**Background**

A student robotics team needs a wheeled competition robot with a folding arm for one season. It gathers plastic cubes from a flat, foam-tiled indoor floor and empties them into a goal. The arm drops two figures into a box. The students wire, program and mend it themselves, between matches and with hand keys. One robot is built a year.

The maker is a prototype workshop with machining, woodwork, welding, sheet work and 3D printing. Its suppliers cover castings, mouldings, gears, springs and coatings.

**Goals**

- Drive at 0.7 m/s or more, and turn on the spot repeatedly.
- Pick up 51 mm cubes of 60 g, up to five abreast, and carry five. Keep out the 71 mm balls that lie among them.
- Deliver all five within 6 s over a rim 160 mm high. Each cube's middle is then at least 80 mm beyond the robot's side and 90 mm behind its rear.
- Push a 3 N lever 150 mm beyond that side.
- Release two figures (together 70 g and 22 × 34 × 55 mm) 150 mm ahead of the front and at least 400 mm up.

**Constraints**

- The robot starts inside a 457.2 mm cube.
- Mass is at most 15 kg, so that one student can lift it.
- The rules fix the electrics:
  - a 12 V, 3 Ah pack, 46 × 114 × 46 mm, with a 20 A fuse
  - three two-channel motor controllers, a six-channel servo controller and a sensor module, each 72 × 72 × 22 mm
  - a power module, 72 × 104 × 22 mm
  - a phone, 66 × 133 × 10 mm
- One switch cuts every drive.
- Wear in the wheel drive can be taken up without opening the robot's sides.
- Parts and work cost at most €2,500, without the electrics named above.

**Design reasoning**

## What the starting cube leaves

The cube is the hardest limit. Pickup, store, delivery and arm share 457 mm of length, and the delivery points all lie outside it. Two things must therefore unfold: the cube store toward the rear and side, and the figure arm toward the front.

I take 13.5 kg with payload as the load case, or 132 N. Three controllers allow six motors. I use one type throughout, a 37 mm gear motor with 2.5 N m at stall and 160 rpm. I count on a third of stall, 0.83 N m, for lasting work.

| Choice | Taken | Rejected | Why it loses |
|---|---|---|---|
| Wheels | six, middle pair 1.5 mm lower | four at the corners | turning asks 1.44 N m of each motor |
| Lifting cubes | three stacked sweepers | belt at 45° | 350 mm of lift takes 350 mm of length and leaves 107; the bucket with its servos needs about 164 |
| Moving the store | sloping drawer slides | swinging arm, 200 mm | 2.5 kg × 9.81 × 0.2 m = 4.9 N m, against 7.5 N along the slide |
| Driving the slides | cords from one winch shaft | a rack on each side | two racks over 200 mm long, and guides to hold their mesh on slides with side play |

## Turning on the spot

The wheels are 101 mm across and 166.4 mm apart, and the two sides' wheels are 385 mm apart. With the middle pair lower, the robot stands on four wheels. At a friction of 1, scrub resists with 132 N × 0.083 m = 11 N m. That takes 57 N at the treads, or 0.72 N m from each of four motors. Corner wheels alone would double it.

Each motor sits 14 chain pitches (88.9 mm) from two axles and drives both, one to one. The axles run in ball bearings in two plates, one on each side of the wheel. The sprockets overhang the motors' own shafts. A stall pulls the chain with 2.5 / 0.0163 = 154 N, up to 19 mm from the motor's face. This saves an outer bearing but loads the gearbox. Its maker must confirm that the shaft bears this pull; otherwise the bearing must go in.

## Cubes up, balls out

The fingers are rubber tubes that reach 76.2 mm from their shafts. The lowest tips pass 33 mm above the floor, so they catch a 51 mm cube well below its top. The shafts are 114.3 mm apart, so the finger circles overlap and each sweeper hands the cubes to the next. The rows are staggered by 25 mm to pass each other.

The back wall leaves 75 mm past the finger hubs, because a tumbling cube measures 72 mm across its diagonal. Six gates hang to 61 mm above the floor: cubes pass and balls don't. The bucket is 67 mm wide inside, so a ball couldn't lie in it anyway.

One motor drives all three shafts. Five cubes abreast may ask about 0.9 N m, an estimate still to be tested. That suits bursts, not steady running, so the program must rest the motor between pickups.

A curved hood turns the cubes onto a chute of 21.5°. They slide if friction stays under tan 21.5° = 0.39, so the chute is polypropylene.

## Getting five cubes past the side

The bucket lies across the robot, 360 mm long, for 255 mm of cubes. It hangs from two slides that rise 17.7° toward the rear and travel 200 mm.

The winch gears its motor down 84:40. Its cord winds at a radius of 15.6 mm:

- speed: 160 × 40/84 = 76 rpm, or 125 mm/s
- pull at stall: 0.85 × 2.5 × 2.1 / 0.0156 = 286 N

Each side has one cord that pulls out and one that pulls in, so the slides don't rely on gravity to close. Both drums share a shaft, which keeps the bucket square. A spring in each pull-in cord takes up slack, and a check cord beside it takes the winch's pull at a stop.

A round belt in the bucket's floor moves the cubes sideways. Its servo gives 0.4 N m / 0.0255 m = 16 N at stall, and 147 mm/s unloaded. Bearings on both sides of the driving disc keep the belt's tension off the servo's spline.

The side arm drops 115° and becomes a ramp of about 24°. The sloping floor keeps the cubes against the bucket's front wall, and there their middles lie only 4.5 mm inside the ramp's edge. The ramp then leans them further in, but this needs a test.

After about 60 mm of travel, the store has drawn the centre of mass back over the middle wheels. The robot then rocks by 1°, from its front wheels onto its rear ones. Against a level robot, that lowers the ramp by 3 mm, from 188 to 185, and leaves it about 25 above the rim.

## Figures over the front

The top arm folds back over the robot and swings 180° forward. Arm, cup and figures ask about 0.34 N m when level (0.08 for the arm, 0.26 for cup and figures). A 1.3 N m servo bears 0.43 N m for good. A separate ball bearing carries side loads.

The cup's angle on the arm decides where the figures leave. Nearly upright on the folded arm, it would tip past level after 75° of the swing and drop them over the robot. So it leans back when folded, its mouth 35° above level, and passes level only after 145°. Leaning so, it holds the figures up to tan 35° = 0.7 g of forward acceleration, even without friction. The program must take 2 s or more for the swing: at the servo's full 300°/s, 0.306 m × (5.24/s)² = 8.4 m/s² would fling them out early.

## One robot a year

No tool would pay for itself, so most pieces are flat blanks, bends, turned bar or prints.

| Pieces | Material | Process and what it asks |
|---|---|---|
| Side plates, tower walls, uprights | aluminium 6061-T6, 3 mm | laser; bearing seats reamed 0.01 under |
| Channels, tray, bucket, side arm, pedestal | aluminium 5052-H32 | laser and brake; inside radius of one thickness, which 6061-T6 would risk cracking at |
| Covers, back wall, hood | polycarbonate | routed; wall and hood bent hot |
| Far end plate | polycarbonate, 3 mm | drilled and routed |
| Axles, sweeper, winch and idler shafts | 42CrMo4 | ground bar with a milled flat |
| Sprockets, large gear | aluminium 7075-T6 | turned; teeth milled or hobbed |
| Pinion | brass | turned, broached, hobbed |
| Hubs, drums | aluminium 6061-T6 | turned; D-bores broached |
| Pulleys, saddles, belt discs | acetal | turned |
| Wheels, cup, clips | PETG | filament printing |
| Gates, chain shoes, cord keepers | PA12 | nylon powder printing |
| Top arm | aluminium 7075-T6, 6 mm | laser; slot milled |

Motors, servos, slides, bearings, chains, belt and springs are bought.

## Leads that cross moving parts

The pack lies low between the axles. The motor controllers sit on the near tower wall, the power module and servo controller on the far one. The harness crosses on a bar and stays out of the wheel bays. A coiled cord follows the bucket and unplugs there.

Four stalled wheel motors draw 4 × 11.5 = 46 A. The 20 A fuse passes a short start but opens on a held stall, so the program must ramp the motors and back off.

## Building it and mending it

1. Build the far side frame, screw the cross members, winch and chute to it, then add the near frame.
2. Fit wheels and chains.
3. Slide the sweepers in from the front with their inner bearings already on.
4. Fit pedestal and arm, then the bucket, and string the cords.
5. Add controls and harness, and close the sides.

A shoe in a slot tensions each chain. Its screw head faces the inside of the robot. Hex keys and a 5.5 mm spanner fit nearly all screws and nuts, and a hole through tread and rim leads a key to each wheel hub's set screw. Repairs between matches are still to be timed.

## Where it meets the brief

| Target | Verdict |
|---|---|
| 457.2 mm cube | To be measured once built, since only 0.8 mm is left. With the fingers upright, and resting on its front wheels, it is 456.4 long, 437 wide, 454.2 high. Rocked onto the rear wheels it is 457.9 long, 0.7 over, a miss that stays open until the slides, whose upper ends are rearmost, move forward by more than that. Until then it must be set down nose first |
| 15 kg | Estimated at 11.5 to 13.2 kg; to be weighed |
| 0.7 m/s | Met: 0.85 unloaded, about 0.82 with rolling drag |
| Turning repeatedly | To be tested: 0.72 of 0.83 N m on four wheels, but 0.96 if the foam yields so far that all six share the load. The treads must then be swapped for ones with friction of 0.86 or less (0.96 × 0.86 = 0.83) |
| Cubes in, balls out | Gaps fit; pickup to be tested |
| Carry five | They fit, 255 of 360 mm; the bucket's near end is open, so holding them in a fast turn is to be tested |
| Five cubes in 6 s | 1.6 + 0.4 + 2.5 = 4.5 s unloaded; to be tested |
| Rim and release point | To be tested. The sizes fit: the arm's lowest edge is at 185 mm or more, and a cube tips off 85 to 95 beyond the side and over 100 behind. But the cubes must stay on the ramp, and the coiled cord must not sag onto the rim |
| Lever | Reach met, 180 mm; 3 N × 0.232 m = 0.7 N m, and about 0.1 for the arm's weight, against 1.3 at stall, for a short push |
| Figures | To be tested with two real figures. The sizes fit: when the cup passes level, its mouth is 367 + 239 − 453 = 153 ahead. Swung fully forward, it is 220 ahead, about 458 up and 35° below level, so the figures slide out if friction stays under tan 35° = 0.70. Folded, the cup is 99 from the chute's lip, and a cube tumbling over that lip reaches 72 |
| Rules' electrics, one switch | Met: pack, modules and phone are drawn at the rules' sizes, and the switch breaks the pack's plus lead ahead of the power module, which feeds every motor and servo; a held stall opens the fuse |
| Wear taken up from inside | To be tested: the shoes' screws face inside, clear of walls and tray, but a key has to reach them past the motors |
| €2,500 | Not costed, and likely missed: 83 different made pieces leave 2,500 / 83 = €30 for each, with its copies and its share of motors and assembly. Flat blanks, printed wheels and one motor type serve it, but before release all parts and work must be priced, and made pieces merged or swapped for stock ones until the sum is within the limit |

Other weak spots are the overhung sprockets and the winch, which holds the slide only by its braked motor. If the extended bucket creeps back in a trial, the winch needs a brake of its own. The bucket's wall also yields: 10 N at the side arm's tip may move it 2 mm, an estimate to be tested. Two changes named in the table aren't in the model yet: the slides haven't moved forward, and it still has all 83 different made pieces.

design.py (build123d, millimetres) builds the pieces and their assembly, and ends with product, the parts list, where each made piece names the folder of its shop programs. Its other words: bodies: what moves as one, the first standing still; joins: how the copies of a body hold; joints: a tree, each at 0 in the pose drawn; stops: copies that meet at the end of a range; couples: gears, screws, belts and cables; rolls: how it runs on the floor; cables: drawn only; order: each copy with the way it comes from, and how far; show: about six seconds of the product at work; along: threaded on before the wire is fixed; carries: the load of its use; yearly: how many are made in a year; spec: the ratings, loads, sizes and flows of such a product; drives: what moves each axis; tools: tool points with their payload. Part 1 of 4:

FILE: design.py
import math
from collections import defaultdict
from contextlib import contextmanager
from functools import cache

from build123d import *


# Stock and holes
PLATE, SHEET, FILM = 3, 2, 1.5
CORNER = 3
M3, M4, CLEAR = 3, 4, 3.4
SINK = 6.8  # ISO 10642 M3 head
CLINCH = 4.2  # seat of an M3 self-clinching nut
INSERT_D, INSERT_L = 4, 4  # M3 heat-set insert
ACCESS, KEY_HOLE = 8, 5  # let a driver, or a hexagon key, through
EDGE, LEAD_IN = 0.3, 0.8  # chamfers: on any turned edge, and where a shaft has to find its bore
GLUE = 0.05  # bond line
PLAY = 0.1  # end play of a shaft, at each end

# Across the robot, from its middle
Y_WALL = 150  # inner face of uprights, tower walls and hooks
Y_INNER = Y_WALL + PLATE
Y_BAY = Y_INNER + PLATE
BAY = 54
Y_OUTER = Y_BAY + BAY
Y_SKIN = Y_OUTER + PLATE
PAD, PAD_SIZE = 2, 14  # hook-and-loop pads; the covers stand off by as much

BORE, SHAFT, FLAT, FLAT_PLAY = 6, 5.98, 2.5, 0.02  # the shafts are ground bar, 6 f7, as sold; the flat lies FLAT from the axis
D_PILOT = 2 * FLAT  # hubs, sprockets, drums and pinion are drilled so, then broached to a D
BEARING = dict(bore=BORE, outside=13, width=5, flange=15, lip=1.1, race=8.2, ball=2)  # F686ZZ
BIG_BEARING = dict(bore=12.7, outside=19.05, width=4, flange=20.6, lip=0.8, race=15, ball=1.4)  # FR1212ZZ
PRESS = 0.01  # the seats are reamed so much under the bearings, to N7
SEAT, BIG_SEAT, LIP = BEARING["outside"] - PRESS, BIG_BEARING["outside"] - PRESS, BEARING["lip"]
PROUD = BEARING["width"] - LIP - PLATE  # a bearing stands out of its plate
SPACER_D, SHORT_SPACER = 8, 4
HUB_D, HUB_L, PILOT_D, PILOT_L, HUB_CIRCLE = 25.4, 7.5, 10, 5, 19.56  # 0.770 inch hub pattern
COLLAR_D, COLLAR_L, NOSE, COLLAR_SCREW, COLLAR_SEAT, COLLAR_BORE, SLIT = 18, 7.5, 0.5, 5.8, 2.5, 5.8, 1
SET_SCREW, LONG_SET_SCREW, WASHER = 5, 8, 0.5  # the long one is for plastics
POST_D, POST_THREAD, LONG_POST, CROSS_BAR_D = 6, 10, 57, 10

# Chassis; x and z in the side view
LENGTH, LOW, DECK, TOP = 447.7, 14, 115.5, 363
REAR_CUT, FRONT_CUT = 38, 54
WHEEL_D, TREAD, WHEEL_W, WHEEL_WEB, WHEEL_RIM = 101, 5, 25, 5, 3
WHEEL_HOLES, WHEEL_RING, WHEEL_WINDOW, WHEEL_VENT = 12, 37, (7.5, 9), 3
WHEEL_TURNS = (22.5, 0, 22.5)
MIDDLE, WHEEL_STEP, DROP = 216, 166.4, 1.5
AXLES = [(MIDDLE + k * WHEEL_STEP, WHEEL_D / 2 + DROP * abs(k)) for k in (-1, 0, 1)]
AXLE_L = BAY + 2 * (PLATE + PROUD)
COVER_POSTS = [(13, 102.7), (108, 26.4)]
OPEN_POSTS = [(152.7, 102.7), (159, 26.4)]
HIDDEN_POSTS = [(2 * MIDDLE - x, z) for x, z in OPEN_POSTS + COVER_POSTS[1:]]
POD_POSTS = COVER_POSTS + OPEN_POSTS + HIDDEN_POSTS
TRAY_POSTS = [p for p in POD_POSTS if p[1] < WHEEL_D / 2]
TRAY_X, TRAY_Z, TRAY_RIM, TRAY_RELIEF = (98, 334), 16, 36, 4.5
TRAY_VENTS, TRAY_VENT_D, TRAY_VENT_STEP = [((290, 0), 2, 7), ((125, -40), 1, 5)], 32, 40  # middle, columns and rows
OUTER_WINDOWS = [((14, 36), (60, 92)), ((70, 124), (40, 98)), ((304, 337), (40, 98)), ((258, 296), (74, 93)), ((345, 372), (74, 100))]  # for lightness, under the covers
CHANNEL_W, CHANNEL_H, CHANNEL_TAB, CHANNEL_RELIEF = 32, 20, 23, 7
CHANNEL_HOLES, CHANNEL_WEB_HOLES = [(-6.5, 13), (6.5, 13)], (-100, 0, 100)
WALL_X = 336  # the back of the elevator's wall: 75 stay free past the finger hubs, for a cube's diagonal of 72
CHANNELS = {"rear": (19, 94, -90), "middle": (236, 104, -90), "lower": (WALL_X, 91, 180), "upper": (WALL_X, 231, 180)}  # web's middle, and the way it opens
UPRIGHT_BOLTS, WALL_BOLTS, HOOK_BOLT = [(222, 75), (262, 75)], [(372, 88), (412, 78)], (19, 64)
END_PLATE_BOLTS = [(37, 108), (57, 108), (47, 88)]
CABLE_PORT, CABLE_PORT_D = (30, 133), 20  # for the phone's lead
COVER_END, COVER_STEP, COVER_NOSE, COVER_TOP = 133.4, 65, (76.2, 154.3), 178.6
FAR_COVER_STEP = 48  # leaves the main switch open to the hand
END_PLATE_TOP, END_PLATE_KNEE, END_PLATE_NOSE, END_PLATE_FOOT = 293.2, 51.5, (119.3, 269), (30, 63.5, 80)
# A strut from the far outer plate props the end plate, at a boss beside the phone's cradle
BRACE_X, BRACE_W, BRACE_Z, BRACE_KNEE = (20, 78), 22, (102, 122, 234, 257), 210  # its left edge at foot and head; foot, bends and head
BOSS_H, Y_BOSS = 16, Y_BAY + PLATE + 10
BRACE_FOOT_BOLTS, BRACE_HEAD_BOLTS = [[(x + BRACE_W / 2 + a, z) for a in (-6, 6)] for x, z in zip(BRACE_X, (109, 249))]
HOOK = [(7, 94, 3), (10, 30, 8), (1.5, 12, 6), (18, 3, 12), (27, 3.8, 1.5), (27, 7.4, 1.5), (10, 6.2, 7.5), (30, 54, 10), (31, 94, 3)]  # x, z, radius

# Chain drives, ANSI 25
PITCH, ROLLER, CHAIN_IN, CHAIN_OVER, CHAIN_PIN, CHAIN_PIN_L, CHAIN_H, CHAIN_PLATE = 6.35, 3.3, 3.18, 4.8, 2.3, 7.9, 5.8, 0.8
TEETH, SPROCKET_D, RING, SPROCKET_HUB, SPROCKET_L, SEAT_R, FLANK = 16, 35.8, 2.8, 16, 12.6, 1.85, 30
PITCH_R = PITCH / 2 / math.sin(math.pi / TEETH)
DRIVE_SPAN, SWEEPER_SPAN, DRIVE_PHASE = 14, 18, 1.9  # pitches between the shafts
Y_SPROCKET = Y_BAY + LIP + PLAY + SHORT_SPACER
Y_WHEEL = Y_OUTER - LIP - PLAY - SHORT_SPACER  # its outer face
MOTOR_D, MOTOR_GEARS, MOTOR_CAN, MOTOR_CAP, MOTOR_OFF, MOTOR_RING = 37, 30, 57, 18, 7, 31
MOTOR_BOSS, MOTOR_BOSS_H, MOTOR_SHAFT, MOTOR_FLAT, MOTOR_THREAD = 12, 6, 21, 14, 4
MOTOR_L = MOTOR_GEARS + MOTOR_CAN + MOTOR_CAP
DRIVE_OFFSETS = (90, 0)  # the way from each drive motor's middle to its shaft
SHOE_D, SHOE_L, SHOE_FLOOR, SHOE_NUT, SHOE_TRAVEL = 16, 23, 6, 5.7, 14  # a shoe in a slot takes up each chain's slack
DRIVE_SHOE_AT, MOTOR_SHOE_AT = 54, 75  # from the axle, and from the low sweeper

# Tower and sweepers
PANEL_X, TOWER_X, TOWER_FOOT, TOWER_NOTCH = 251.3, 378, 45.7, 9
SWEEPERS = [(434, 109 + k * SWEEPER_SPAN * PITCH) for k in range(3)]
SWEEPER_TURN, SWEEPER_MOTOR_ANGLE, SWEEPER_NOTCH = 1.6, 168, 8
MOUNT_X, MOUNT_H, MOUNT_BOLTS = (-19, 12), 24, [(-14, -7), (-14, 7)]  # the plates of the sweepers' inner bearings
SWEEPER_L = 2 * (Y_SKIN + PLATE + PROUD)
FINGER_D, FINGER_BORE, FINGER_REACH, FINGER_STEP = 12.7, 8, 76.2, 50  # rubber tube of 70 Shore A
FINGER_HUB, SPIGOT_D, SPIGOT_L, SPIGOT_WAIST, BARB_L, WAIST_L = 15, 9.5, 14, 8.5, 4, 6  # the rubber is stretched over a barb
FINGERS = [[(k - (n - 1) / 2) * FINGER_STEP for k in range(n)] for n in (5, 6, 5)]  # no gap, at the walls either, is as wide as a 51 mm cube
GATE_Z, GATE_FOOT, GATE_BOSS, GATE_BORE, GATE_STAY, GATE_PLAY = 61, (30, 6), 13, 6.4, 5, 0.5  # a 51 cube passes under the gates, a 71 ball doesn't
TOWER_POSTS = [(387.6, 124.8 + k * 76.2) for k in range(4)]
TOWER_BOLTS = [(x, z) for x in (397, 422.4) for z in (58.3, 105.9)]
TOWER_SPARES, TOWER_SLOT = [(413.6, 157.2), (402.7, 119.3)], (385.4, 128.2)
FRAME_POSTS = [(262, TOWER_POSTS[k][1]) for k in (0, 3)]
FRAME_X, FRAME_Z, FRAME_BAR = (254, 395), (117.3, 360.9), 15
PADS = [(x, z) for x in (286, 355) for z in (60, TOWER_POSTS[3][1])]
TOWER_WALL_X, WALL_FOOT, WALL_TOP, SHAFT_SLOT = (296, 314, 445), 66, 361, 13.2  # the slot's end takes the bearing
RAMP = [(383, 5), (WALL_X + FILM / 2, 42, 50), (WALL_X + FILM / 2, 305, 30), (322, 350)]  # the lip lies far enough behind the gates for a cube to tumble
RAMP_WIDE, RAMP_NARROW, RAMP_STEP, RAMP_LIP = 147.5, 127, 255, 31  # a cross bar bears the ramp RAMP_LIP behind its edge
PEDESTAL_X, PEDESTAL_Z = (346.2, 422.4), (348, 422)
PEDESTAL_BOLT = (412, TOWER_POSTS[3][1])
LEAD_Y, LEAD_CLIPS_Z, LEAD_WAY, LEAD_CLIP_W, LEAD_HOLE, LEAD_HOLE_D = 139, (363, 411), 12, 8, (361, 135), 14
COMB_X, COMB_R, COMB_TIP, COMB_BOLTS = (355, 413), 40, (420, 352), [(367, y) for y in (-90, 0, 90)]
COMB_SLOT, COMB_ROOT = 18, 35  # the slots begin so many degrees into the bend
DEFLECTOR_X, DEFLECTOR_W, DEFLECTOR_Z, DEFLECTOR_REACH = 378, 66, (148, 176, 225), 14.5  # foot, knee and tip
DEFLECTOR_BOLTS = [(DEFLECTOR_X, z) for z in (155, 168)]

# Slides and winch; u runs down the slide from its upper end, w square to it
TILT = 17.7
SLIDE = Location((3, 0, 405), (0, TILT, 0))
SLIDE_H, SLIDE_L, SLIDE_T, RAIL_T, RAIL_H, SLIDE_BALL, TRAVEL = 36, 305, 10, 1.2, 26, 4, 200
SLIDE_HOLES, RAIL_HOLES, SLIDE_BOSS = (197, 228, 247, 290), (52, 150, 280), 3.4
Y_STRIP = Y_WALL - SLIDE_T - PLATE
STRIP_H, STRIP_U, LUG, LUG_R, ANCHOR, MAGNET_AT = 30, (40, 300), (208.3, 29.3), 6.3, (459, -29), (425, -17)
ANCHOR_SLOT = (456, 464)  # the tail's post is set along it, to tension both cords
CORD_POST, CORD_POST_D, CORD_POST_ROOT, CORD_POST_GROOVE, CORD, MAGNET_D = 8, 8, 6, (4.8, 7), 1.2, 6
SPRING_POST, SPRING_D, SPRING_WIRE, SPRING_HOOK, SPRING_SPAN, SPRING_SPARE = (288, -8), 8, 1, 8.5, 52, 12  # span: between the middles of its hooks, as fitted
UPRIGHT_X, UPRIGHT_KNEE = (212.7, 268, 290), 282
WINCH, MODULE, GEAR_TEETH, PINION_TEETH, BACKLASH = (238, 219.6), 0.8, 84, 40, 0.08
GEAR_W, PINION_W, PINION_L, GEAR_WINDOWS, Y_GEAR = 6, 7, 14, (6, 22, 10), 158
WINCH_MOTOR = (WINCH[0], WINCH[1] - MODULE * (GEAR_TEETH + PINION_TEETH) / 2)
WINCH_L = Y_INNER + PROUD + Y_GEAR + GEAR_W + HUB_L
DRUM_D, DRUM_BARREL, DRUM_GROOVES, DRUM_L, DRUM_HUB, DRUM_EYE = 40, 30, ((1.5, 8), (15, 22.5)), 24, 8, 2.5
SADDLE_D, ROD_D, ROD_BORE = 32, 8, 8.2
PULLEY_D, PULLEY_W, PULLEY_ROOT, PULLEY_GROOVE = 28, 7, 24, 3
KEEPER_GAP, KEEPER_ARC, KEEPER_HUB, KEEPER_FLAT, KEEPER_TURNS = 0.4, 150, (18, 8), 8.5, (145, 9)  # turns: toward the middle of the cord's wrap, front and rear
GUARD_W, GUARD_Z, GUARD_H, GUARD_GAP, GUARD_BOLTS = 44, (131, 142, 204), 23, 3, [(WINCH[0] + x, 136) for x in (-13, 13)]
SLEEVE_D, SLEEVE_L, SADDLE_L = 12, 15, 16
Y_PULLEYS = [Y_WALL - 2 * PLAY - PULLEY_W - k * (SLEEVE_L + PLAY) for k in (0, 1)]  # their inner faces, front and rear
Y_SADDLES = [y - SLEEVE_L - 2 * PLAY for y in Y_PULLEYS]  # their outer faces
FRONT_ROD, ROD_STEP = (219.2, 290.3), 92
CHUTE_SLOPE, CHUTE_TIP, CHUTE_END, CHUTE_HALF = 21.5, 79, 21, 125
CHUTE_LIP, CHUTE_HORN = 60, 6  # between two horns the chute ends early, so that a tumbling cube drops past the bucket's rim

# Bucket and its belt
BAR, BAR_U, FLOOR_W = 25.4, 98, -172
BAR_BOLTS = [(BAR_U - BAR / 2 - 1.5 + a, w) for a in (-5.5, 5.5) for w in (-9, 9)]
BUCKET_U, BUCKET_TOPS, BUCKET_Y = (BAR_U, 171), (-83, -96), (-218, 142)  # it ends flush with the robot's side, by the lowered side arm's flange
BUCKET_WINDOWS, BUCKET_WINDOW = [(y, -124) for y in (-55, -10, 35)], (37, 48)  # in the high wall, smaller than a cube
Y_HANGER, HANGER_W = 121, (-92, -130)
DOUBLER_Y, DOUBLER_BOLTS = (-180, -80), [(-172, -104), (-172, -133), (-88, -104), (-88, -151)]
BUCKET_CLIPS = [(y, -141.5) for y, _ in BUCKET_WINDOWS[:2]]
BELT_W, BELT_Y, BELT_D, BELT_R, BELT_NOTCH = -191.3, (-184, 120), 5, 25.5, (12, 22)
BELT_STRETCH = 0.07  # about 30 N in each strand: it grips with 22 N, and the servo pulls with 16
DISC_D, DISC_W = 2 * BELT_R, 7
IDLER_U, PILLOWS_U, PILLOW_W, PILLOW_T, PILLOW_STEP, PILLOW_THREAD = (94, 195.5), (110.5, 155), 20, 6, 12, 8
BELT_PLATE_Y, BELT_PLATE_W, BELT_PLATE_BOLTS, BELT_CLIP = (60, 108, 141), (-140, -208), [(74, -150), (100, -150)], (68, -183.3)
LEG_Y, LEG_W, COIL_END, COIL_PLUG_Y = (16, 80), 26, (68, -244), 44  # the plate's leg holds the coiled cord below the belt
BELT_POST_W, BELT_POST_STEP = 25.4, 17

# Standard hobby servo, from the underside of its ears
SERVO_L, SERVO_W, SERVO_AXIS, SERVO_UP, SERVO_DOWN = 40.4, 20, 10.1, 10, 26.7
EARS, EAR_T, EAR_HOLE, EAR_STEP = 54.5, 2.5, 4.4, (49.5, 10)
SERVO_BOSS, SERVO_BOSS_H, SPLINE_D, SPLINE_ROOT, SPLINE_TEETH, SPLINE_H = 13, 2.6, 5.9, 5.4, 25, 3.8
EAR_SLOT, SERVO_SEAM, SEAM = 2.4, 6.8, 0.4
SERVO_MID = SERVO_AXIS - SERVO_L / 2
EAR_HOLES = [(SERVO_MID + a * EAR_STEP[0] / 2, b * EAR_STEP[1] / 2) for a in (-1, 1) for b in (-1, 1)]
LEAD_Z = 4 - SERVO_DOWN

# Servo block
BLOCK, BLOCK_H, BLOCK_SCREW, BLOCK_X, BLOCK_SPARES = 33.4, 25.4, 13.5, (-38.5, 18.5), (-25, -33)
BLOCK_HOLES = [(a * BLOCK_SCREW, b * BLOCK_SCREW) for a in (-1, 1) for b in (-1, 1)]
SERVO_PLATE_HOLES = BLOCK_HOLES + [(x, b * BLOCK_SCREW) for x in BLOCK_SPARES for b in (-1, 1)]
LUG_HOLES = [(a * BLOCK_SCREW, BLOCK / 2 - BLOCK_SCREW) for a in (-1, 1)]
SIDE_WEB, SIDE_T, SIDE_RAIL, SIDE_WAIST, SIDE_LUG, SIDE_TAPS = 3.2, 6.3, 3.5, 16, 6, (-4.5, 4.5)
HORN_Z, HORN_FACE, HORN_FLANGE, HORN_WEB, HORN_BORE = 13.1, 35.3, 5, 2, 8
SPLINE_TOP = SERVO_UP + SERVO_BOSS_H + SPLINE_H
HORN_SOCKET = SPLINE_TOP - HORN_Z  # its floor is screwed down on the spline's end
CHIP_ROOM = (6.8, 0.8)  # the broach runs out in this undercut
SERVO_POST, POST_HOLE_STEP = (30, 20, SERVO_DOWN - PLATE), 22  # it stands behind the side servo, under its ear and its plate's tail
SERVO_POST_X = EAR_HOLES[0][0] - POST_HOLE_STEP / 2
DISC_U = BAR_U - SHEET - EAR_T + HORN_FACE

# Side arm: up from its axis, and outward
SIDE_Y, SIDE_W = -166, -149.5
ARM_W, LINK_L, LINK_POSTS = 25.4, 63.5, (38.5, 57.5)
ARM_FOOT, ARM_KNEE, ARM_TIP, FLANGE, LOW_FLANGE = 31.5, (177, 172), 82.5, 38, (82.8, 159)  # knee: on its outer and inner edge
ARM_LEAN, TIP_FLANGE = 45, 45  # the tip leans in over the slide, so that it stands clear above the cubes when lowered
ARM_DOWN = 115  # the low flange then begins 16 from the bucket's end, and falls 25 degrees

# Top arm
PIVOT, TOP_TURN, TOP_ARM_W, TOP_ARM_L, TOP_SLOT = (367, PEDESTAL_Z[1] + BLOCK / 2), 10, 12.7, 280, (38.8, 2.4, 8)
CUP, CUP_R, CUP_WALL, CUP_TOP, CUP_LEAN = (31.5, 45, 63.5), 9.5, 2, (61, 419.2), -55  # its mouth passes level after 145 degrees of the swing
CUP_BOLTS = (266.5, 275)
TOP_ARM_T = 6
TOP_Y = CUP[1] / 2 + TOP_ARM_T + HORN_FACE

# Electrics
BATTERY, BATTERY_R, BATTERY_X, STRAP_W = (46, 114, 46), 10, 192, 25
BOX_W, BOX_H, BOX_L, LONG_BOX_L, BOX_FOOT, BOX_INSET, BOX_X = 72, 22, 72, 104, 5, 5, 338
NEAR_BOXES, POWER_Z, SERVO_BOX_Z, SENSOR_AT = (170, 246, 322), 228, 322, (216, 97)
PHONE, PHONE_AT, CRADLE_WALL = (66, 133, 10), (37, 221.5), 2
FUSE, FUSE_AT = (30, 14, 22), (BATTERY_X + 7, 47)  # on the pack's near end, in its plus lead
CLIP_WAY, CLIP_GRIP, CORE_D, SERVO_LEAD_D = 8, 0.3, 3, 2.4
CORES_X, CORE_CLIPS_Y = 161, (-105, -25, 55)  # the supply's two cores cross the tray side by side
COIL_D, COIL_R, COIL_TURNS, COIL_START, COIL_GRIP, CLAMP_BOLTS = 5, 15, 5, (13, 149), 0.6, (-7.5, 7.5)  # the coiled cord to the carriage
COIL_PLUG = (12, 24, 7)
PLUG, PLUG_AT, PLUG_POLES, PLUG_EARS = (16, 16, 8), (BATTERY_X, -112), 7.2, 25  # XT60
HARNESS_BAR, HARNESS_CLIPS, HARNESS_WAY = (287, 110), [(x, 100.6) for x in (85, 185)], (6.2, 9.3)
TRUNK_X, TRUNK_STEP, TRUNK_ROWS = 271.7, 3.5, (127.4, 123.2, 119)  # the leads cross the robot on the bar, side by side and in a row for each motor controller
TRUNK = {name: TRUNK_X + k * TRUNK_STEP for k, name in enumerate(("motor 2", "encoder 2", "motor 1", "encoder 1", "power", "usb", "home"))}
TIE_W, TIE_T, TIES_Y = 3.6, 1.2, (55, 132)
GUIDE_W, GUIDE_WALL, GUIDE_TOP = 15, 1.5, 136  # it lines the gap in which the harness crosses each side frame
RISER_X, RISERS_Z, RISER_WAY = 264, {-1: (208, 278), 1: (172, 278)}, (5.2, 30.8, 47)  # way: from its screw along x, and out from the upright
EDGE_GUARD_X, EDGE_GUARD = (6, 79), (3.5, 1)
SWITCH_AT, SWITCH_TURN, SWITCH_CUT, SWITCH_PANEL, HOLDER_L = (72, 139.5), 35, (19.4, 13), 2, 36  # cut-out of a 21 x 15 snap-in rocker switch
SWITCH_TABS, SWITCH_DEPTH, SWITCH_NOTCH = (-7, 0), 20, 9
HOLDER = [(44, 115.6), (92.7, 115.6), (92.7, 117.8), (81, 118, 8), (76.5, 120, 2), (75.5, 123, 1.5), (85.3, 129.5, 12), (88.3, 140.5, 10), (86.3, 146.5, 12), (81, 151.5, 3), (83, 157), (80.5, 159.5), (77, 158), (73, 151.5), (60, 148), (44, 148)]  # x, z, and the radius of a blend
HOLDER_BOLTS = [(50, 123), (50, 142)]
HOME_BOARD, HOME_HOLES, HOME_HOLE_D, HOME_AT, HOME_PORT = (36, 18, 1.6), [(-14, 0), (14, 0)], 3.2, (MAGNET_AT[0], MAGNET_AT[1] + 5), 11


def polar(centre, radius, angle):
    return centre[0] + radius * math.cos(math.radians(angle)), centre[1] + radius * math.sin(math.radians(angle))


def heading(a, b):
    return math.degrees(math.atan2(b[1] - a[1], b[0] - a[0]))


def side_view(u, w):
    """x and z of a place on the slide."""
    return polar(polar((SLIDE.position.X, SLIDE.position.Z), u, -TILT), w, 90 - TILT)


def motor_holes(at, turn, count=3):
    """The gearbox's screws; its middle lies opposite to turn."""
    return [polar(polar(at, -MOTOR_OFF, turn), MOTOR_RING / 2, turn + 180 + k * 360 / count) for k in range(count)]


def channel_holes(*names):
    return [polar(polar(CHANNELS[n][:2], deep, CHANNELS[n][2]), aside, CHANNELS[n][2] + 90) for n in names for aside, deep in CHANNEL_HOLES]


def box_holes(at, length):
    return [(at[0] + a * (BOX_W / 2 - BOX_INSET), at[1] + b * (length / 2 - BOX_INSET)) for a in (-1, 1) for b in (-1, 1)]


def mount_holes(*shafts):
    return [(x + a, z + b) for x, z in shafts for a, b in MOUNT_BOLTS]


def shoe_at(a, b, along, way, inside):
    """The shoe of the chain from a to b, as it just meets a strand, and the way that it is pushed: to the left (1) or right (-1)."""
    push = heading(a, b) + 90 * way
    return polar(polar(a, along, heading(a, b)), (PITCH_R if inside else -PITCH_R) - (CHAIN_H + SHOE_D) / 2, push), push


def riser_holes(side):
    return [(RISER_X, z) for z in RISERS_Z[side]]


def hub_holes(count=4, start=45):
    return [polar((0, 0), HUB_CIRCLE / 2, start + k * 360 / count) for k in range(count)]


# Each drive motor lies a whole number of pitches from both of its axles
DRIVE_MOTORS = [polar(a, DRIVE_SPAN * PITCH, heading(a, b) + math.degrees(math.acos(math.dist(a, b) / 2 / DRIVE_SPAN / PITCH))) for a, b in zip(AXLES, AXLES[1:])]
SWEEPER_MOTOR = polar(SWEEPERS[0], SWEEPER_SPAN * PITCH, SWEEPER_MOTOR_ANGLE)
DRIVE_SHOES = [shoe_at(axle, motor, DRIVE_SHOE_AT, way, False) for k, motor in enumerate(DRIVE_MOTORS) for axle, way in zip(AXLES[k:], (1, -1))]
SWEEPER_SHOES = [shoe_at(SWEEPERS[0], SWEEPER_MOTOR, MOTOR_SHOE_AT, -1, True), *[shoe_at(a, b, math.dist(a, b) / 2, 1, True) for a, b in zip(SWEEPERS, SWEEPERS[1:])]]
RAMP_BAR = polar(polar(RAMP[0], RAMP_LIP, heading(*RAMP[:2])), (CROSS_BAR_D + FILM) / 2, heading(*RAMP[:2]) + 90)
REAR_ROD = polar(FRONT_ROD, ROD_STEP, CHUTE_SLOPE)
CHUTE_PLACE = Location((FRONT_ROD[0], 0, FRONT_ROD[1]), (0, -CHUTE_SLOPE, 0)) * Pos(0, 0, SADDLE_D / 2)
BLOCK_BOLTS = [(PIVOT[0] + x, TOP_Y - BLOCK_H / 2) for x in SIDE_TAPS]
CORE_CLIPS = [(CORES_X - CLIP_WAY, y) for y in CORE_CLIPS_Y]
CORD_BEND = (CORD_POST_ROOT + CORD) / 2
SPRING_TURN = heading(SPRING_POST, LUG) + math.degrees(math.asin(CORD_BEND / math.dist(SPRING_POST, LUG)))  # it points past the lug's post
PLUG_BOLTS = [(PLUG_AT[0] + a * PLUG_EARS / 2, PLUG_AT[1] - PLUG[1] / 2) for a in (-1, 1)]
POST_HOLES = [(a * POST_HOLE_STEP / 2, b * EAR_STEP[1] / 2) for a in (-1, 1) for b in (-1, 1)]
SERVO_POST_BOLTS = [(SIDE_Y - SERVO_POST_X - x, SIDE_W + y) for x, y in POST_HOLES]
HOME_BOLTS = [side_view(HOME_AT[0] + a, HOME_AT[1] + b) for a, b in HOME_HOLES]


# ---------------------------------------------------------------- sketch helpers

def holes(spots, d):
    with Locations(*spots):
        Circle(d / 2, mode=Mode.SUBTRACT)


def shoe_slots(shoes):
    with Locations(*[Location(polar(spot, SHOE_TRAVEL / 2, push), push) for spot, push in shoes]):
        SlotCenterToCenter(SHOE_TRAVEL, CLEAR, mode=Mode.SUBTRACT)


def drilled(plane, spots, d, depth, sink=False):
    """Holes from a plane into the part."""
    with Locations(*[plane.location * Pos(*spot) for spot in spots]):
        Cylinder(d / 2, depth, align=(Align.CENTER, Align.CENTER, Align.MAX), mode=Mode.SUBTRACT)
        if sink:
            Cone(d / 2, SINK / 2, (SINK - d) / 2, align=(Align.CENTER, Align.CENTER, Align.MAX), mode=Mode.SUBTRACT)


def tapped(plane, spots, d, depth):
    """Blind threads, with the tap drill three pitches deeper and its point."""
    core, further = {M3: (2.5, 1.5), M4: (3.3, 2.1)}[d]
    drilled(plane, spots, d, depth)
    drilled(plane, spots, core, depth + further)
    with Locations(*[plane.location * Pos(*spot, -depth - further) for spot in spots]):
        Cone(0, core / 2, 0.3 * core, align=(Align.CENTER, Align.CENTER, Align.MAX), mode=Mode.SUBTRACT)


def run_of(points, aside=0.0):
    """Lines through the points, with an arc at each one that has a radius; aside shifts the run to its left."""
    spots, edges = [Vector(*p[:2]) for p in points], []
    ways = [(b - a).normalized() for a, b in zip(spots, spots[1:])]
    left = [Vector(-w.Y, w.X) for w in ways]
    here = spots[0] + left[0] * aside
    for k in range(1, len(points) - 1):
        corner = spots[k] + (left[k - 1] + left[k]) * (aside / (1 + left[k - 1].dot(left[k])))
        turn = math.atan2(ways[k - 1].cross(ways[k]).Z, ways[k - 1].dot(ways[k]))
        radius = points[k][2] - math.copysign(1, turn) * aside if len(points[k]) > 2 else 0
        back = radius * abs(math.tan(turn / 2))
        edges.append(Edge.make_line(here, corner - ways[k - 1] * back))
        here = corner + ways[k] * back
        if radius:
            edges.append(Edge.make_tangent_arc(corner - ways[k - 1] * back, ways[k - 1], here))
    return edges + [Edge.make_line(here, spots[-1] + left[-1] * aside)]


def facing_up(edges):
    face = Face(Wire(edges))
    return face if face.normal_at().Z > 0 else -face


def outline(*points):
    """A face from its corners, (x, y) or (x, y, radius)."""
    start = ((points[0][0] + points[-1][0]) / 2, (points[0][1] + points[-1][1]) / 2)
    edges = run_of([start, *points, start])
    return facing_up([Edge.make_line(edges[-1] @ 0, edges[0] @ 1), *edges[1:-1]])


def oblong(xs, ys, radius=0):
    return outline(*[(xs[a], ys[b], radius) for a, b in ((0, 0), (1, 0), (1, 1), (0, 1))])


def bent(points, thickness):
    """The section of a bent sheet, from its middle line: (x, y), or (x, y, middle radius) at a bend."""
    one, other = run_of(points, thickness / 2), run_of(points, -thickness / 2)
    return facing_up([*one, Edge.make_line(one[-1] @ 1, other[-1] @ 1), *other, Edge.make_line(other[0] @ 0, one[0] @ 0)])


def u_section(half, foot, rim, thickness):
    """A U whose outer faces lie at -half, half and foot; its legs end at rim."""
    x, y = half - thickness / 2, foot + math.copysign(thickness / 2, rim - foot)
    return bent([(-x, rim), (-x, y, 1.5 * thickness), (x, y, 1.5 * thickness), (x, rim)], thickness)


def steps(*lands, edge=EDGE):
    """The outer line (r, z) of a turned piece from its lands (diameter, end), starting at z = 0; outer corners are chamfered."""
    line, start = [], 0
    for k, (d, end) in enumerate(lands):
        rises, falls = k == 0 or lands[k - 1][0] < d, k == len(lands) - 1 or lands[k + 1][0] < d
        cut = edge if end - start > 2.5 * edge else 0
        line += [(d / 2 - cut, start), (d / 2, start + cut)] if rises and cut else [(d / 2, start)]
        line += [(d / 2, end - cut), (d / 2 - cut, end)] if falls and cut else [(d / 2, end)]
        start = end
    return line


def turned(line, bore=0, lead=EDGE):
    """The half section of a turned piece, ready to revolve about z; its bore has a lead-in at both ends."""
    r, end = bore / 2, line[-1][1]
    cut = lead if bore and min(line[0][0], line[-1][0]) - r > lead + EDGE else 0
    inner = [(r + cut, end), (r, end - cut), (r, cut), (r + cut, 0)] if cut else [(r, end), (r, 0)]
    return Plane.XZ * outline(*line, *inner)


def d_bore():
    """A broached bore that drives on the shaft's flat; the set screw only takes out its play."""
    x = FLAT + FLAT_PLAY
    y = math.sqrt((BORE / 2) ** 2 - x**2)
    return facing_up([Edge.make_three_point_arc((x, y), (-BORE / 2, 0), (x, -y)), Edge.make_line((x, -y), (x, y))])


def set_screw_hole(z, reach):
    drilled(Plane.YZ.offset(reach), [(0, z)], M4, reach)


def along_y(y):
    """A sketch plane with x to the right and z up, which extrudes toward -y."""
    return Plane.XZ.offset(-y)


# ---------------------------------------------------------------- chassis

def drive_outline(wide, deep):
    x, z = SWEEPERS[0][0] - wide, SWEEPERS[0][1] - deep  # room for the lowest sweeper's bearing
    return outline((0, LOW + REAR_CUT), (REAR_CUT, LOW), (LENGTH - FRONT_CUT, LOW), (LENGTH, LOW + FRONT_CUT), (LENGTH, z), (x, z, CORNER), (x, DECK), (0, DECK, CORNER))


def make_outer_plate():
    with BuildPart() as plate:
        with BuildSketch():
            add(drive_outline(SWEEPER_NOTCH, SWEEPER_NOTCH))
            holes(AXLES, SEAT)
            holes(POD_POSTS + BRACE_FOOT_BOLTS, CLEAR)
            holes(TOWER_BOLTS, M3)
            add([oblong(*window, 8) for window in OUTER_WINDOWS], mode=Mode.SUBTRACT)
        extrude(amount=PLATE)
    return plate.part


def make_inner_plate():
    with BuildPart() as plate:
        with BuildSketch():
            add(drive_outline(1 - MOUNT_X[0], 1 + MOUNT_H / 2))
            holes(AXLES, SEAT)
            holes(DRIVE_MOTORS, MOTOR_BOSS + 0.3)
            holes([hole for motor, offset in zip(DRIVE_MOTORS, DRIVE_OFFSETS) for hole in motor_holes(motor, offset)], CLEAR)
            holes(POD_POSTS + UPRIGHT_BOLTS + WALL_BOLTS + END_PLATE_BOLTS + HARNESS_CLIPS + [HOOK_BOLT, RAMP_BAR, HARNESS_BAR] + channel_holes("rear", "middle", "lower"), CLEAR)
            shoe_slots(DRIVE_SHOES)
            holes([(80, 72), (78, 36), (182, 80), (185, 50), (247, 50), (350, 92), (394, 96)], 24)  # for lightness
        extrude(amount=PLATE)
    return plate.part


def make_cross_channel():
    with BuildPart() as channel:
        with BuildSketch(Plane.XZ):
            add(u_section(CHANNEL_W / 2, 0, CHANNEL_H, SHEET))
        extrude(amount=Y_WALL - CHANNEL_RELIEF, both=True)
        with BuildSketch(Plane.YZ):
            add(u_section(Y_WALL, 0, CHANNEL_H, SHEET))
        extrude(amount=CHANNEL_TAB / 2, both=True)
        drilled(along_y(-Y_WALL), CHANNEL_HOLES, CLINCH, 2 * Y_WALL)
        drilled(Plane.XY.offset(SHEET), [(0, y) for y in CHANNEL_WEB_HOLES], CLEAR, SHEET)
        drilled(Plane.XY.offset(SHEET), [(0, a * y) for a in (-1, 1) for y in (25, 50, 75, 125)], 12, SHEET)
    return channel.part


def make_tray():  # a pan, whose long flanges carry the battery across the robot
    middle, half = sum(TRAY_X) / 2, (TRAY_X[1] - TRAY_X[0]) / 2
    with BuildPart() as tray:
        with BuildSketch(Plane.XZ.shift_origin((middle, 0, 0))):
            add(u_section(half, TRAY_Z, TRAY_RIM, FILM))
        extrude(amount=Y_INNER - TRAY_RELIEF, both=True)
        with BuildSketch(Plane.YZ.offset(middle)):
            add(u_section(Y_INNER, TRAY_Z, TRAY_RIM, FILM))
        extrude(amount=half - TRAY_RELIEF, both=True)
        drilled(along_y(-Y_INNER), TRAY_POSTS, CLEAR, 2 * Y_INNER)
        with BuildSketch(Plane.XY.offset(TRAY_Z)):
            with Locations(*CORE_CLIPS, *PLUG_BOLTS, *box_holes(SENSOR_AT, BOX_L)[1:3]):
                Circle(CLEAR / 2)
            with Locations(*[(BATTERY_X + a * (BATTERY[0] + FILM) / 2, 0) for a in (-1, 1)]):
                SlotCenterToCenter(STRAP_W, 3.5, rotation=90)  # for the battery's strap
            for at, columns, rows in TRAY_VENTS:
                with Locations(at), GridLocations(TRAY_VENT_STEP, TRAY_VENT_STEP, columns, rows):
                    Circle(TRAY_VENT_D / 2)  # for lightness
        extrude(amount=FILM, mode=Mode.SUBTRACT)
    return tray.part


def make_hook():
    with BuildPart() as hook:
        with BuildSketch():
            add(outline(*HOOK))
            holes([*channel_holes("rear"), HOOK_BOLT], CLEAR)
        extrude(amount=PLATE)
    return hook.part


def end_cover(step, nose):
    with BuildPart() as cover:
        with BuildSketch():
            add(outline((0, LOW + REAR_CUT), (REAR_CUT, LOW), (COVER_END, LOW, CORNER), (COVER_END, DECK, CORNER), (step, DECK, CORNER), (*nose, CORNER), (0, COVER_TOP, CORNER)))
            holes(COVER_POSTS, CLEAR)
        extrude(amount=SHEET)
    return cover.part


def make_near_end_cover():
    return end_cover(COVER_STEP, COVER_NOSE)


def make_far_end_cover():
    return end_cover(FAR_COVER_STEP, (FAR_COVER_STEP, COVER_TOP + (COVER_NOSE[1] - COVER_TOP) * FAR_COVER_STEP / COVER_NOSE[0]))


def make_cover_spacer():
    with BuildPart() as spacer:
        with BuildSketch():
            Circle(4.5)
            holes([(0, 0)], CLEAR)
        extrude(amount=PAD)
    return spacer.part


def make_end_plate():
    left, right, foot = END_PLATE_FOOT
    with BuildPart() as plate:
        with BuildSketch():
            add(outline((0, DECK), (left, DECK, CORNER), (left, foot, CORNER), (right, foot, CORNER), (right, DECK), (*END_PLATE_NOSE, CORNER), (END_PLATE_KNEE, END_PLATE_TOP), (0, END_PLATE_TOP, CORNER)))
            holes(END_PLATE_BOLTS + HOLDER_BOLTS + [(COIL_START[0] + x, COIL_START[1]) for x in CLAMP_BOLTS], CLEAR)
            holes([CABLE_PORT], CABLE_PORT_D)
            with Locations(Location(SWITCH_AT, SWITCH_TURN)):
                SlotCenterToCenter(-2 * SWITCH_TABS[0], SWITCH_NOTCH, mode=Mode.SUBTRACT)  # for the switch's leads
        extrude(amount=PLATE)
    return plate.part


def make_phone_brace():  # it runs aslant between the main switch and the phone's cradle
    (foot, low, high, head), stub = BRACE_Z, 6
    a, b = Vector(0, Y_OUTER - SHEET / 2, low), Vector(0, Y_BOSS + SHEET / 2, high)
    up, long = (b - a).normalized(), (b - a).length
    knee, (left, right) = (BRACE_KNEE - low) / up.Z, BRACE_X
    with BuildPart() as brace:
        for x, end, bend, on in ((left, foot, a, a + up * stub), (right, head, b, b - up * stub)):
            with BuildSketch(Plane.YZ.offset(x)):
                add(bent([(bend.Y, end), (bend.Y, bend.Z, 1.5 * SHEET), (on.Y, on.Z)], SHEET))
            extrude(amount=BRACE_W)
        with BuildSketch(Plane(a, x_dir=(1, 0, 0), z_dir=Vector(1, 0, 0).cross(up))):
            edge = [(left, stub), (right, knee), (right, long - stub)]
            add(outline(*edge, *[(x + BRACE_W, along) for x, along in edge[::-1]]))
        extrude(amount=SHEET / 2, both=True)
        drilled(along_y(Y_OUTER - SHEET), BRACE_FOOT_BOLTS, CLEAR, SHEET)
        drilled(along_y(Y_BOSS), BRACE_HEAD_BOLTS, CLEAR, SHEET)
    return brace.part


def standoff(d, length):
    with BuildPart() as post:
        revolve(turned(steps((d, length))))
        tapped(Plane.XY.offset(length), [(0, 0)], M3, POST_THREAD)
        tapped(Plane.YX, [(0, 0)], M3, POST_THREAD)
    return post.part


def make_pod_standoff():
    return standoff(POST_D, BAY)


def make_long_standoff():
    return standoff(POST_D, LONG_POST)


def make_cross_bar():  # one bears the ramp, one the harness
    return standoff(CROSS_BAR_D, 2 * Y_INNER)


# ---------------------------------------------------------------- shafts, wheels and chains

def flat_shaft(length):
    with BuildPart() as shaft:
        revolve(turned(steps((SHAFT, length), edge=LEAD_IN)))
        with Locations((FLAT, 0, 0)):
            Box(BORE, BORE, length, align=(Align.MIN, Align.CENTER, Align.MIN), mode=Mode.SUBTRACT)
    return shaft.part


def make_axle():
    return flat_shaft(AXLE_L)


def make_sweeper_shaft():
    return flat_shaft(SWEEPER_L)


def make_winch_shaft():
    return flat_shaft(WINCH_L)


def make_idler_shaft():
    return flat_shaft(IDLER_U[1] - IDLER_U[0])


def ring(line, bore):
    with BuildPart() as part:
        revolve(turned(line, bore))
    return part.part


SHORT_SPACER_LINE, SPACER_BORE = steps((SPACER_D, SHORT_SPACER), edge=0.2), 6.2


def make_short_spacer():
    return ring(SHORT_SPACER_LINE, SPACER_BORE)


HUB_LINE = steps((HUB_D, HUB_L), (PILOT_D - 0.05, HUB_L + PILOT_L))


def make_hub():
    with BuildPart() as hub:
        revolve(turned(HUB_LINE, D_PILOT, LEAD_IN))
        extrude(d_bore(), HUB_L + PILOT_L, mode=Mode.SUBTRACT)
        drilled(Plane.XY.offset(HUB_L), hub_holes(), M3, HUB_L)
        set_screw_hole(HUB_L / 2, HUB_D / 2)
    return hub.part


COLLAR_LINE = steps((COLLAR_D, COLLAR_L), (SPACER_D, COLLAR_L + NOSE))


def make_collar():
    spot, top = [(COLLAR_SCREW, COLLAR_L / 2)], along_y(-COLLAR_D / 2)
    with BuildPart() as collar:
        revolve(turned(COLLAR_LINE, BORE))
        drilled(top, spot, COLLAR_BORE, COLLAR_D / 2 - COLLAR_SEAT)
        drilled(top, spot, CLEAR, COLLAR_D / 2)
        drilled(top, spot, M3, COLLAR_D)
        Box(COLLAR_D, SLIT, COLLAR_L + NOSE, align=(Align.MIN, Align.CENTER, Align.MIN), mode=Mode.SUBTRACT)
    return collar.part


WHEEL_KEY_Z = WHEEL_WEB + HUB_L / 2  # a straight key reaches the hub's set screw through tread and rim


def make_wheel():
    r = WHEEL_D / 2 - TREAD
    with BuildPart() as wheel:
        with BuildSketch():
            Circle(r)
            holes([(0, 0)], PILOT_D + 0.2)
            with PolarLocations(WHEEL_RING, WHEEL_HOLES):
                RectangleRounded(*WHEEL_WINDOW, 2, mode=Mode.SUBTRACT)
            with PolarLocations(WHEEL_RING + 1, WHEEL_HOLES, 180 / WHEEL_HOLES):
                Circle(WHEEL_VENT / 2, mode=Mode.SUBTRACT)
            with PolarLocations(23, WHEEL_HOLES // 2):
                Circle(7, mode=Mode.SUBTRACT)
        extrude(amount=WHEEL_WEB)
        with BuildSketch():
            Circle(r)
            Circle(r - WHEEL_RIM, mode=Mode.SUBTRACT)
        extrude(amount=WHEEL_W)
        with BuildSketch():
            with PolarLocations((r + 14) / 2, WHEEL_HOLES // 2, 360 / WHEEL_HOLES):
                Rectangle(r - 16, 2.4)  # ribs
            Circle(WHEEL_RING - 4, mode=Mode.INTERSECT)
        extrude(amount=2 * WHEEL_WEB)
        drilled(Plane.YX, hub_holes(), CLEAR, WHEEL_WEB, sink=True)
        drilled(Plane.YZ.offset(r), [(0, WHEEL_KEY_Z)], KEY_HOLE, WHEEL_RIM + 0.5)
    return wheel.part


def tube(d, wall, length):
    with BuildPart() as part:
        with BuildSketch():
            Circle(d / 2)
            Circle(d / 2 - wall, mode=Mode.SUBTRACT)
        extrude(amount=length)
    return part.part


def make_tread():
    with BuildPart() as tread:
        with BuildSketch():
            Circle(WHEEL_D / 2)
            Circle(WHEEL_D / 2 - TREAD + GLUE, mode=Mode.SUBTRACT)
        extrude(amount=WHEEL_W)
        drilled(Plane.YZ.offset(WHEEL_D / 2), [(0, WHEEL_W - WHEEL_KEY_Z)], KEY_HOLE, TREAD + 1)
    return tread.part


def tooth_gap():
    """The gap between two sprocket teeth, on +x: flank, roller seat, flank."""
    root, far = PITCH_R - SEAT_R / math.sin(math.radians(FLANK)), SPROCKET_D / 2 + 1
    wide = (far - root) * math.tan(math.radians(FLANK))
    return [(far, wide), (root, 0, SEAT_R), (far, -wide)]


SPROCKET_LINE = steps((SPROCKET_D, RING), (SPROCKET_HUB, SPROCKET_L))
TWIN_LINE = steps((SPROCKET_D, RING), (SPROCKET_HUB, SPROCKET_L - RING), (SPROCKET_D, SPROCKET_L))


def sprocket(line):
    with BuildPart() as wheel:
        revolve(turned(line, D_PILOT, LEAD_IN))
        extrude(d_bore(), SPROCKET_L, mode=Mode.SUBTRACT)
        with BuildSketch():
            with PolarLocations(0, TEETH):
                add(outline(*tooth_gap()))
        extrude(amount=SPROCKET_L, mode=Mode.SUBTRACT)
        set_screw_hole(SPROCKET_L / 2, SPROCKET_HUB / 2)
    return wheel.part


def make_sprocket():
    return sprocket(SPROCKET_LINE)


def make_twin_sprocket():
    return sprocket(TWIN_LINE)


def chain(span, phase):
    """A loop round sprockets at x = 0 and x = span pitches, whose roller seats lie at phase degrees."""
    pins, half, step = [], span + TEETH // 2, 360 / TEETH
    for k in range(half):
        s = k + 1 - phase / step
        pins.append((s * PITCH, PITCH_R) if s < span else polar((span * PITCH, 0), PITCH_R, 90 - (s - span) * step))
    pins += [(span * PITCH - x, -y) for x, y in pins]
    links = [Location(((a[0] + b[0]) / 2, (a[1] + b[1]) / 2), heading(a, b)) for a, b in zip(pins, pins[1:] + pins[:1])]
    with BuildPart() as loop:
        for places, z, thick in ((links[::2], CHAIN_IN / 2, (CHAIN_OVER - CHAIN_IN) / 2), (links[1::2], CHAIN_OVER / 2, CHAIN_PLATE)):
            with BuildSketch(Plane.XY.offset(z), Plane.XY.offset(-z - thick)):
                with Locations(*places):
                    SlotCenterToCenter(PITCH, CHAIN_H - z / 4)
            extrude(amount=thick)
        with Locations(*pins):
            Cylinder(ROLLER / 2, CHAIN_IN)
            Cylinder(CHAIN_PIN / 2, CHAIN_PIN_L)
    return loop.part


def make_drive_chain():
    return chain(DRIVE_SPAN, DRIVE_PHASE)


def make_sweeper_chain():
    return chain(SWEEPER_SPAN, SWEEPER_TURN)


def make_motor_chain():
    return chain(SWEEPER_SPAN, (SWEEPER_TURN - SWEEPER_MOTOR_ANGLE) % (360 / TEETH))


def make_chain_shoe():
    with BuildPart() as shoe:
        revolve(turned(steps((SHOE_D, SHOE_L), edge=0.5), CLEAR, 0))
        with BuildSketch(Plane.XY.offset(SHOE_FLOOR)):
            RegularPolygon(SHOE_NUT / 2, 6, major_radius=False)  # holds the lock nut
        extrude(amount=SHOE_L, mode=Mode.SUBTRACT)
    return shoe.part

# ---------------------------------------------------------------- tower

def make_tower_plate():
    x, z = AXLES[2][0] + TOWER_NOTCH, AXLES[2][1] + TOWER_NOTCH
    slant = heading(TOWER_POSTS[0], TOWER_SLOT)
    with BuildPart() as plate:
        with BuildSketch():
            add(outline((TOWER_X, z), (x, z, TOWER_NOTCH), (x, TOWER_FOOT, CORNER), (LENGTH - LOW - FRONT_CUT + TOWER_FOOT, TOWER_FOOT), (LENGTH, LOW + FRONT_CUT), (LENGTH, TOP, CORNER), (TOWER_X, TOP)))
            holes(SWEEPERS, SEAT)
            holes(TOWER_POSTS[1:] + TOWER_BOLTS + TOWER_SPARES, CLEAR)
            with Locations(Location(polar(TOWER_POSTS[0], math.dist(TOWER_POSTS[0], TOWER_SLOT) / 2, slant), slant)):
                SlotCenterToCenter(math.dist(TOWER_POSTS[0], TOWER_SLOT), CLEAR, mode=Mode.SUBTRACT)  # two holes that all but touch are one slot
        extrude(amount=PLATE)
    return plate.part


def module_holes(far):
    boxes = [(POWER_Z, LONG_BOX_L), (SERVO_BOX_Z, BOX_L)] if far else [(z, BOX_L) for z in NEAR_BOXES]
    return [hole for z, length in boxes for hole in box_holes((BOX_X, z), length)[1:3]]


def outer_face(far, spots):
    """The face of a side plate that looks away from the robot's middle, and the spots on it."""
    return (Plane.YX, [spot[::-1] for spot in spots]) if far else (Plane.XY.offset(PLATE), spots)


def tower_wall(far):
    left, foot, right = TOWER_WALL_X
    with BuildPart() as wall:
        with BuildSketch():
            add(outline((foot, WALL_FOOT, CORNER), (right, WALL_FOOT, CORNER), (right, WALL_TOP, CORNER), (left, WALL_TOP, CORNER), (left, DECK + 3, CORNER), (foot, DECK - 15, CORNER)))
            with Locations(*[(right, z) for _, z in SWEEPERS]):
                SlotCenterToCenter(2 * (right - SWEEPERS[0][0]), SHAFT_SLOT, mode=Mode.SUBTRACT)
            holes(TOWER_POSTS + WALL_BOLTS + [PEDESTAL_BOLT] + channel_holes("lower") + mount_holes(*SWEEPERS), CLEAR)
            holes(module_holes(far) + DEFLECTOR_BOLTS, M3)
            holes([(401, 228), (405, 312), (366, 235), (366, 315), (320, 178)], 26)  # for lightness
            holes([(322, 260)], 22)
            if far:
                holes([SWEEPER_MOTOR], MOTOR_BOSS + 0.3)
                holes(motor_holes(SWEEPER_MOTOR, 0), CLEAR)
                shoe_slots(SWEEPER_SHOES)
            else:
                holes(HOME_BOLTS, M3)
                holes([side_view(*HOME_AT)], HOME_PORT)
        extrude(amount=PLATE)
        drilled(*outer_face(far, [*channel_holes("upper"), REAR_ROD]), CLEAR, PLATE, sink=True)  # the modules lie over these
    return wall.part


def make_near_tower_wall():
    return tower_wall(False)


def make_far_tower_wall():
    return tower_wall(True)


def make_sweeper_mount():
    with BuildPart() as plate:
        with BuildSketch():
            add(oblong(MOUNT_X, (-MOUNT_H / 2, MOUNT_H / 2), CORNER))
            holes([(0, 0)], SEAT)
            holes(MOUNT_BOLTS, M3)
        extrude(amount=PLATE)
    return plate.part


def make_panel_frame():
    with BuildPart() as frame:
        with BuildSketch():
            add(oblong(FRAME_X, FRAME_Z, CORNER))
            add(oblong((FRAME_X[0] + FRAME_BAR, FRAME_X[1] - FRAME_BAR), (FRAME_Z[0] + FRAME_BAR, FRAME_Z[1] - FRAME_BAR), 8), mode=Mode.SUBTRACT)
            holes(TOWER_POSTS + FRAME_POSTS, CLEAR)
            holes([module_holes(True)[2]], KEY_HOLE)  # a key reaches the top module's screw
        extrude(amount=PLATE)
    return frame.part


def make_tall_panel():
    with BuildPart() as panel:
        with BuildSketch():
            add(oblong((PANEL_X, TOWER_X - 0.2), (LOW, TOP)))
        extrude(amount=SHEET)
    return panel.part


FINGER_HUB_LINE = steps((SPIGOT_D, SPIGOT_L), (FINGER_HUB, SPIGOT_L + FINGER_HUB), (SPIGOT_D, 2 * SPIGOT_L + FINGER_HUB), edge=0.6)
FINGER_L = FINGER_REACH - FINGER_HUB / 2


def make_finger_hub():
    middle = SPIGOT_L + FINGER_HUB / 2
    with BuildPart() as hub:
        revolve(turned(FINGER_HUB_LINE))
        for z in (BARB_L, 2 * middle - BARB_L - WAIST_L):
            revolve(Plane.XZ * oblong((SPIGOT_WAIST / 2, SPIGOT_D), (z, z + WAIST_L)), mode=Mode.SUBTRACT)
        drilled(along_y(-FINGER_HUB / 2), [(0, middle)], BORE, FINGER_HUB)
        set_screw_hole(middle, FINGER_HUB / 2)
    return hub.part


def make_finger():
    return tube(FINGER_D, (FINGER_D - FINGER_BORE) / 2, FINGER_L)


def make_ball_gate():  # keeps out the balls, which the bucket is too narrow for
    """It rides on the low sweeper's shaft between two finger hubs; its stay runs up along x to an eye on the middle shaft."""
    half, r, (wide, thick) = (FINGER_STEP - FINGER_HUB) / 2 - GATE_PLAY, GATE_BOSS / 2, GATE_FOOT
    eye, toe = SWEEPERS[1][1] - SWEEPERS[0][1], GATE_Z - SWEEPERS[0][1]
    with BuildPart() as gate:
        Cylinder(r, 2 * half)
        with BuildSketch(Plane.XY.offset(-wide / 2)):
            add(outline((0, -r + 1), (0, r - 1), (toe, thick / 2, 2.5), (toe, -thick / 2, 2.5)))
        extrude(amount=wide)
        with BuildSketch(Plane.XZ):
            add(oblong((toe + 10, -r - 3), (thick - wide / 2, wide / 2 - thick), CORNER))
        extrude(amount=r, both=True, mode=Mode.SUBTRACT)
        with BuildSketch(Plane.XY.offset(-wide / 2)):
            add(outline((0, -r + 0.5), (eye, -r + 3), (eye, r - 3), (0, r - 0.5)))
        extrude(amount=GATE_STAY)
        with BuildSketch(Plane.XY.offset(-half)):
            with Locations((eye, 0)):
                Circle(r - 1)
        extrude(amount=half - FINGER_HUB / 2 - GATE_PLAY)
        drilled(Plane.XY.offset(half), [(0, 0), (eye, 0)], GATE_BORE, 2 * half)
        chamfer(gate.edges().filter_by(GeomType.CIRCLE).filter_by(lambda edge: abs(edge.radius - GATE_BORE / 2) < 0.01), 0.5)
    return gate.part


def make_elevator_wall():
    with BuildPart() as wall:
        with BuildSketch(Plane.XZ):
            add(bent(RAMP, FILM))
        extrude(amount=RAMP_WIDE, both=True)
        with Locations(*[(WALL_X, a * (RAMP_NARROW + 20), RAMP_STEP) for a in (-1, 1)]):
            Box(60, 40, TOP - RAMP_STEP, align=(Align.CENTER, Align.CENTER, Align.MIN), mode=Mode.SUBTRACT)  # the carriage passes here
        drilled(Plane.YZ.offset(WALL_X + FILM), [(y, CHANNELS[n][1]) for n in ("lower", "upper") for y in CHANNEL_WEB_HOLES], CLEAR, FILM)
    return wall.part


def make_pedestal():
    (left, right), (foot, top) = PEDESTAL_X, PEDESTAL_Z
    with BuildPart() as hood:
        with BuildSketch(Plane.YZ.offset(left)):
            add(u_section(Y_WALL, top, foot, SHEET))
        extrude(amount=right - left)
        with Locations((left, LEAD_Y, top)):
            Box(5 * SHEET, LEAD_CLIP_W + 2 * SHEET, 3 * SHEET, mode=Mode.SUBTRACT)  # relief for the lip
        with BuildSketch(along_y(LEAD_Y)):  # the lip carries the lead's clips, outside the cubes' way
            add(bent([(left + SHEET / 2, LEAD_CLIPS_Z[0] - 6), (left + SHEET / 2, top - SHEET / 2, 1.5 * SHEET), (left + 8, top - SHEET / 2)], SHEET))
        extrude(amount=LEAD_CLIP_W / 2, both=True)
        drilled(along_y(-Y_WALL), [TOWER_POSTS[3], PEDESTAL_BOLT], CLEAR, 2 * Y_WALL)
        drilled(Plane.XY.offset(top), BLOCK_BOLTS, CLEAR, SHEET)
        drilled(Plane.XY.offset(top), COMB_BOLTS, CLINCH, SHEET)
        drilled(Plane.XY.offset(top), [LEAD_HOLE], LEAD_HOLE_D, SHEET)
        drilled(Plane.YZ.offset(left + SHEET), [(LEAD_Y, z) for z in LEAD_CLIPS_Z], CLEAR, SHEET)
    return hood.part


COMB_Z = PEDESTAL_Z[1] - 1.5 * SHEET
COMB_CENTRE = (COMB_X[1] - COMB_R * math.tan(math.radians(heading((COMB_X[1], COMB_Z), COMB_TIP) / -2)), COMB_Z - COMB_R)


def comb_hood():
    """The comb without its slots."""
    with BuildPart() as hood:
        with BuildSketch(Plane.XZ):
            add(bent([(COMB_X[0], COMB_Z), (COMB_X[1], COMB_Z, COMB_R), COMB_TIP], SHEET))
        extrude(amount=Y_WALL - 8, both=True)
        drilled(Plane.XY.offset(COMB_Z + SHEET / 2), COMB_BOLTS, CLEAR, SHEET)
        with BuildSketch(Plane.XY.offset(COMB_Z)):
            with Locations(BLOCK_BOLTS[0]):
                SlotCenterToCenter(2 * math.dist(*BLOCK_BOLTS), ACCESS)  # round the servo block's screws
            with Locations(LEAD_HOLE):
                RectangleRounded(1.5 * LEAD_HOLE_D, 2 * LEAD_HOLE_D, CORNER)  # round the grommet
        extrude(amount=SHEET / 2, both=True, mode=Mode.SUBTRACT)
    return hood.part


def comb_slots(root):
    return [oblong((y - COMB_SLOT / 2, y + COMB_SLOT / 2), (root, root + 2 * COMB_R), CORNER) for y in FINGERS[2]]


def make_comb():  # a curved hood, which strips the cubes off the top sweeper and turns them toward the chute
    (x, z), (dx, dz) = polar(COMB_CENTRE, COMB_R, 90 - COMB_ROOT), polar((0, 0), -1, 90 - COMB_ROOT)
    hood = comb_hood()
    with BuildPart() as comb:
        add(hood)
        with BuildSketch(Plane((x, 0, z), x_dir=(0, 1, 0), z_dir=(dx, 0, dz))):
            add(comb_slots(0))
        extrude(amount=1.5 * COMB_R, both=True, mode=Mode.SUBTRACT)
    return comb.part


def make_deflector():  # leads the cubes past the carriage's tail
    foot, knee, tip = DEFLECTOR_Z
    with BuildPart() as plate:
        with BuildSketch(Plane.YZ):
            add(bent([(FILM / 2, foot), (FILM / 2, knee, 1.5 * FILM), (DEFLECTOR_REACH, tip)], FILM))
        extrude(amount=DEFLECTOR_W / 2, both=True)
        drilled(Plane.XZ, [(0, z) for _, z in DEFLECTOR_BOLTS], CLEAR, FILM)
    return plate.part
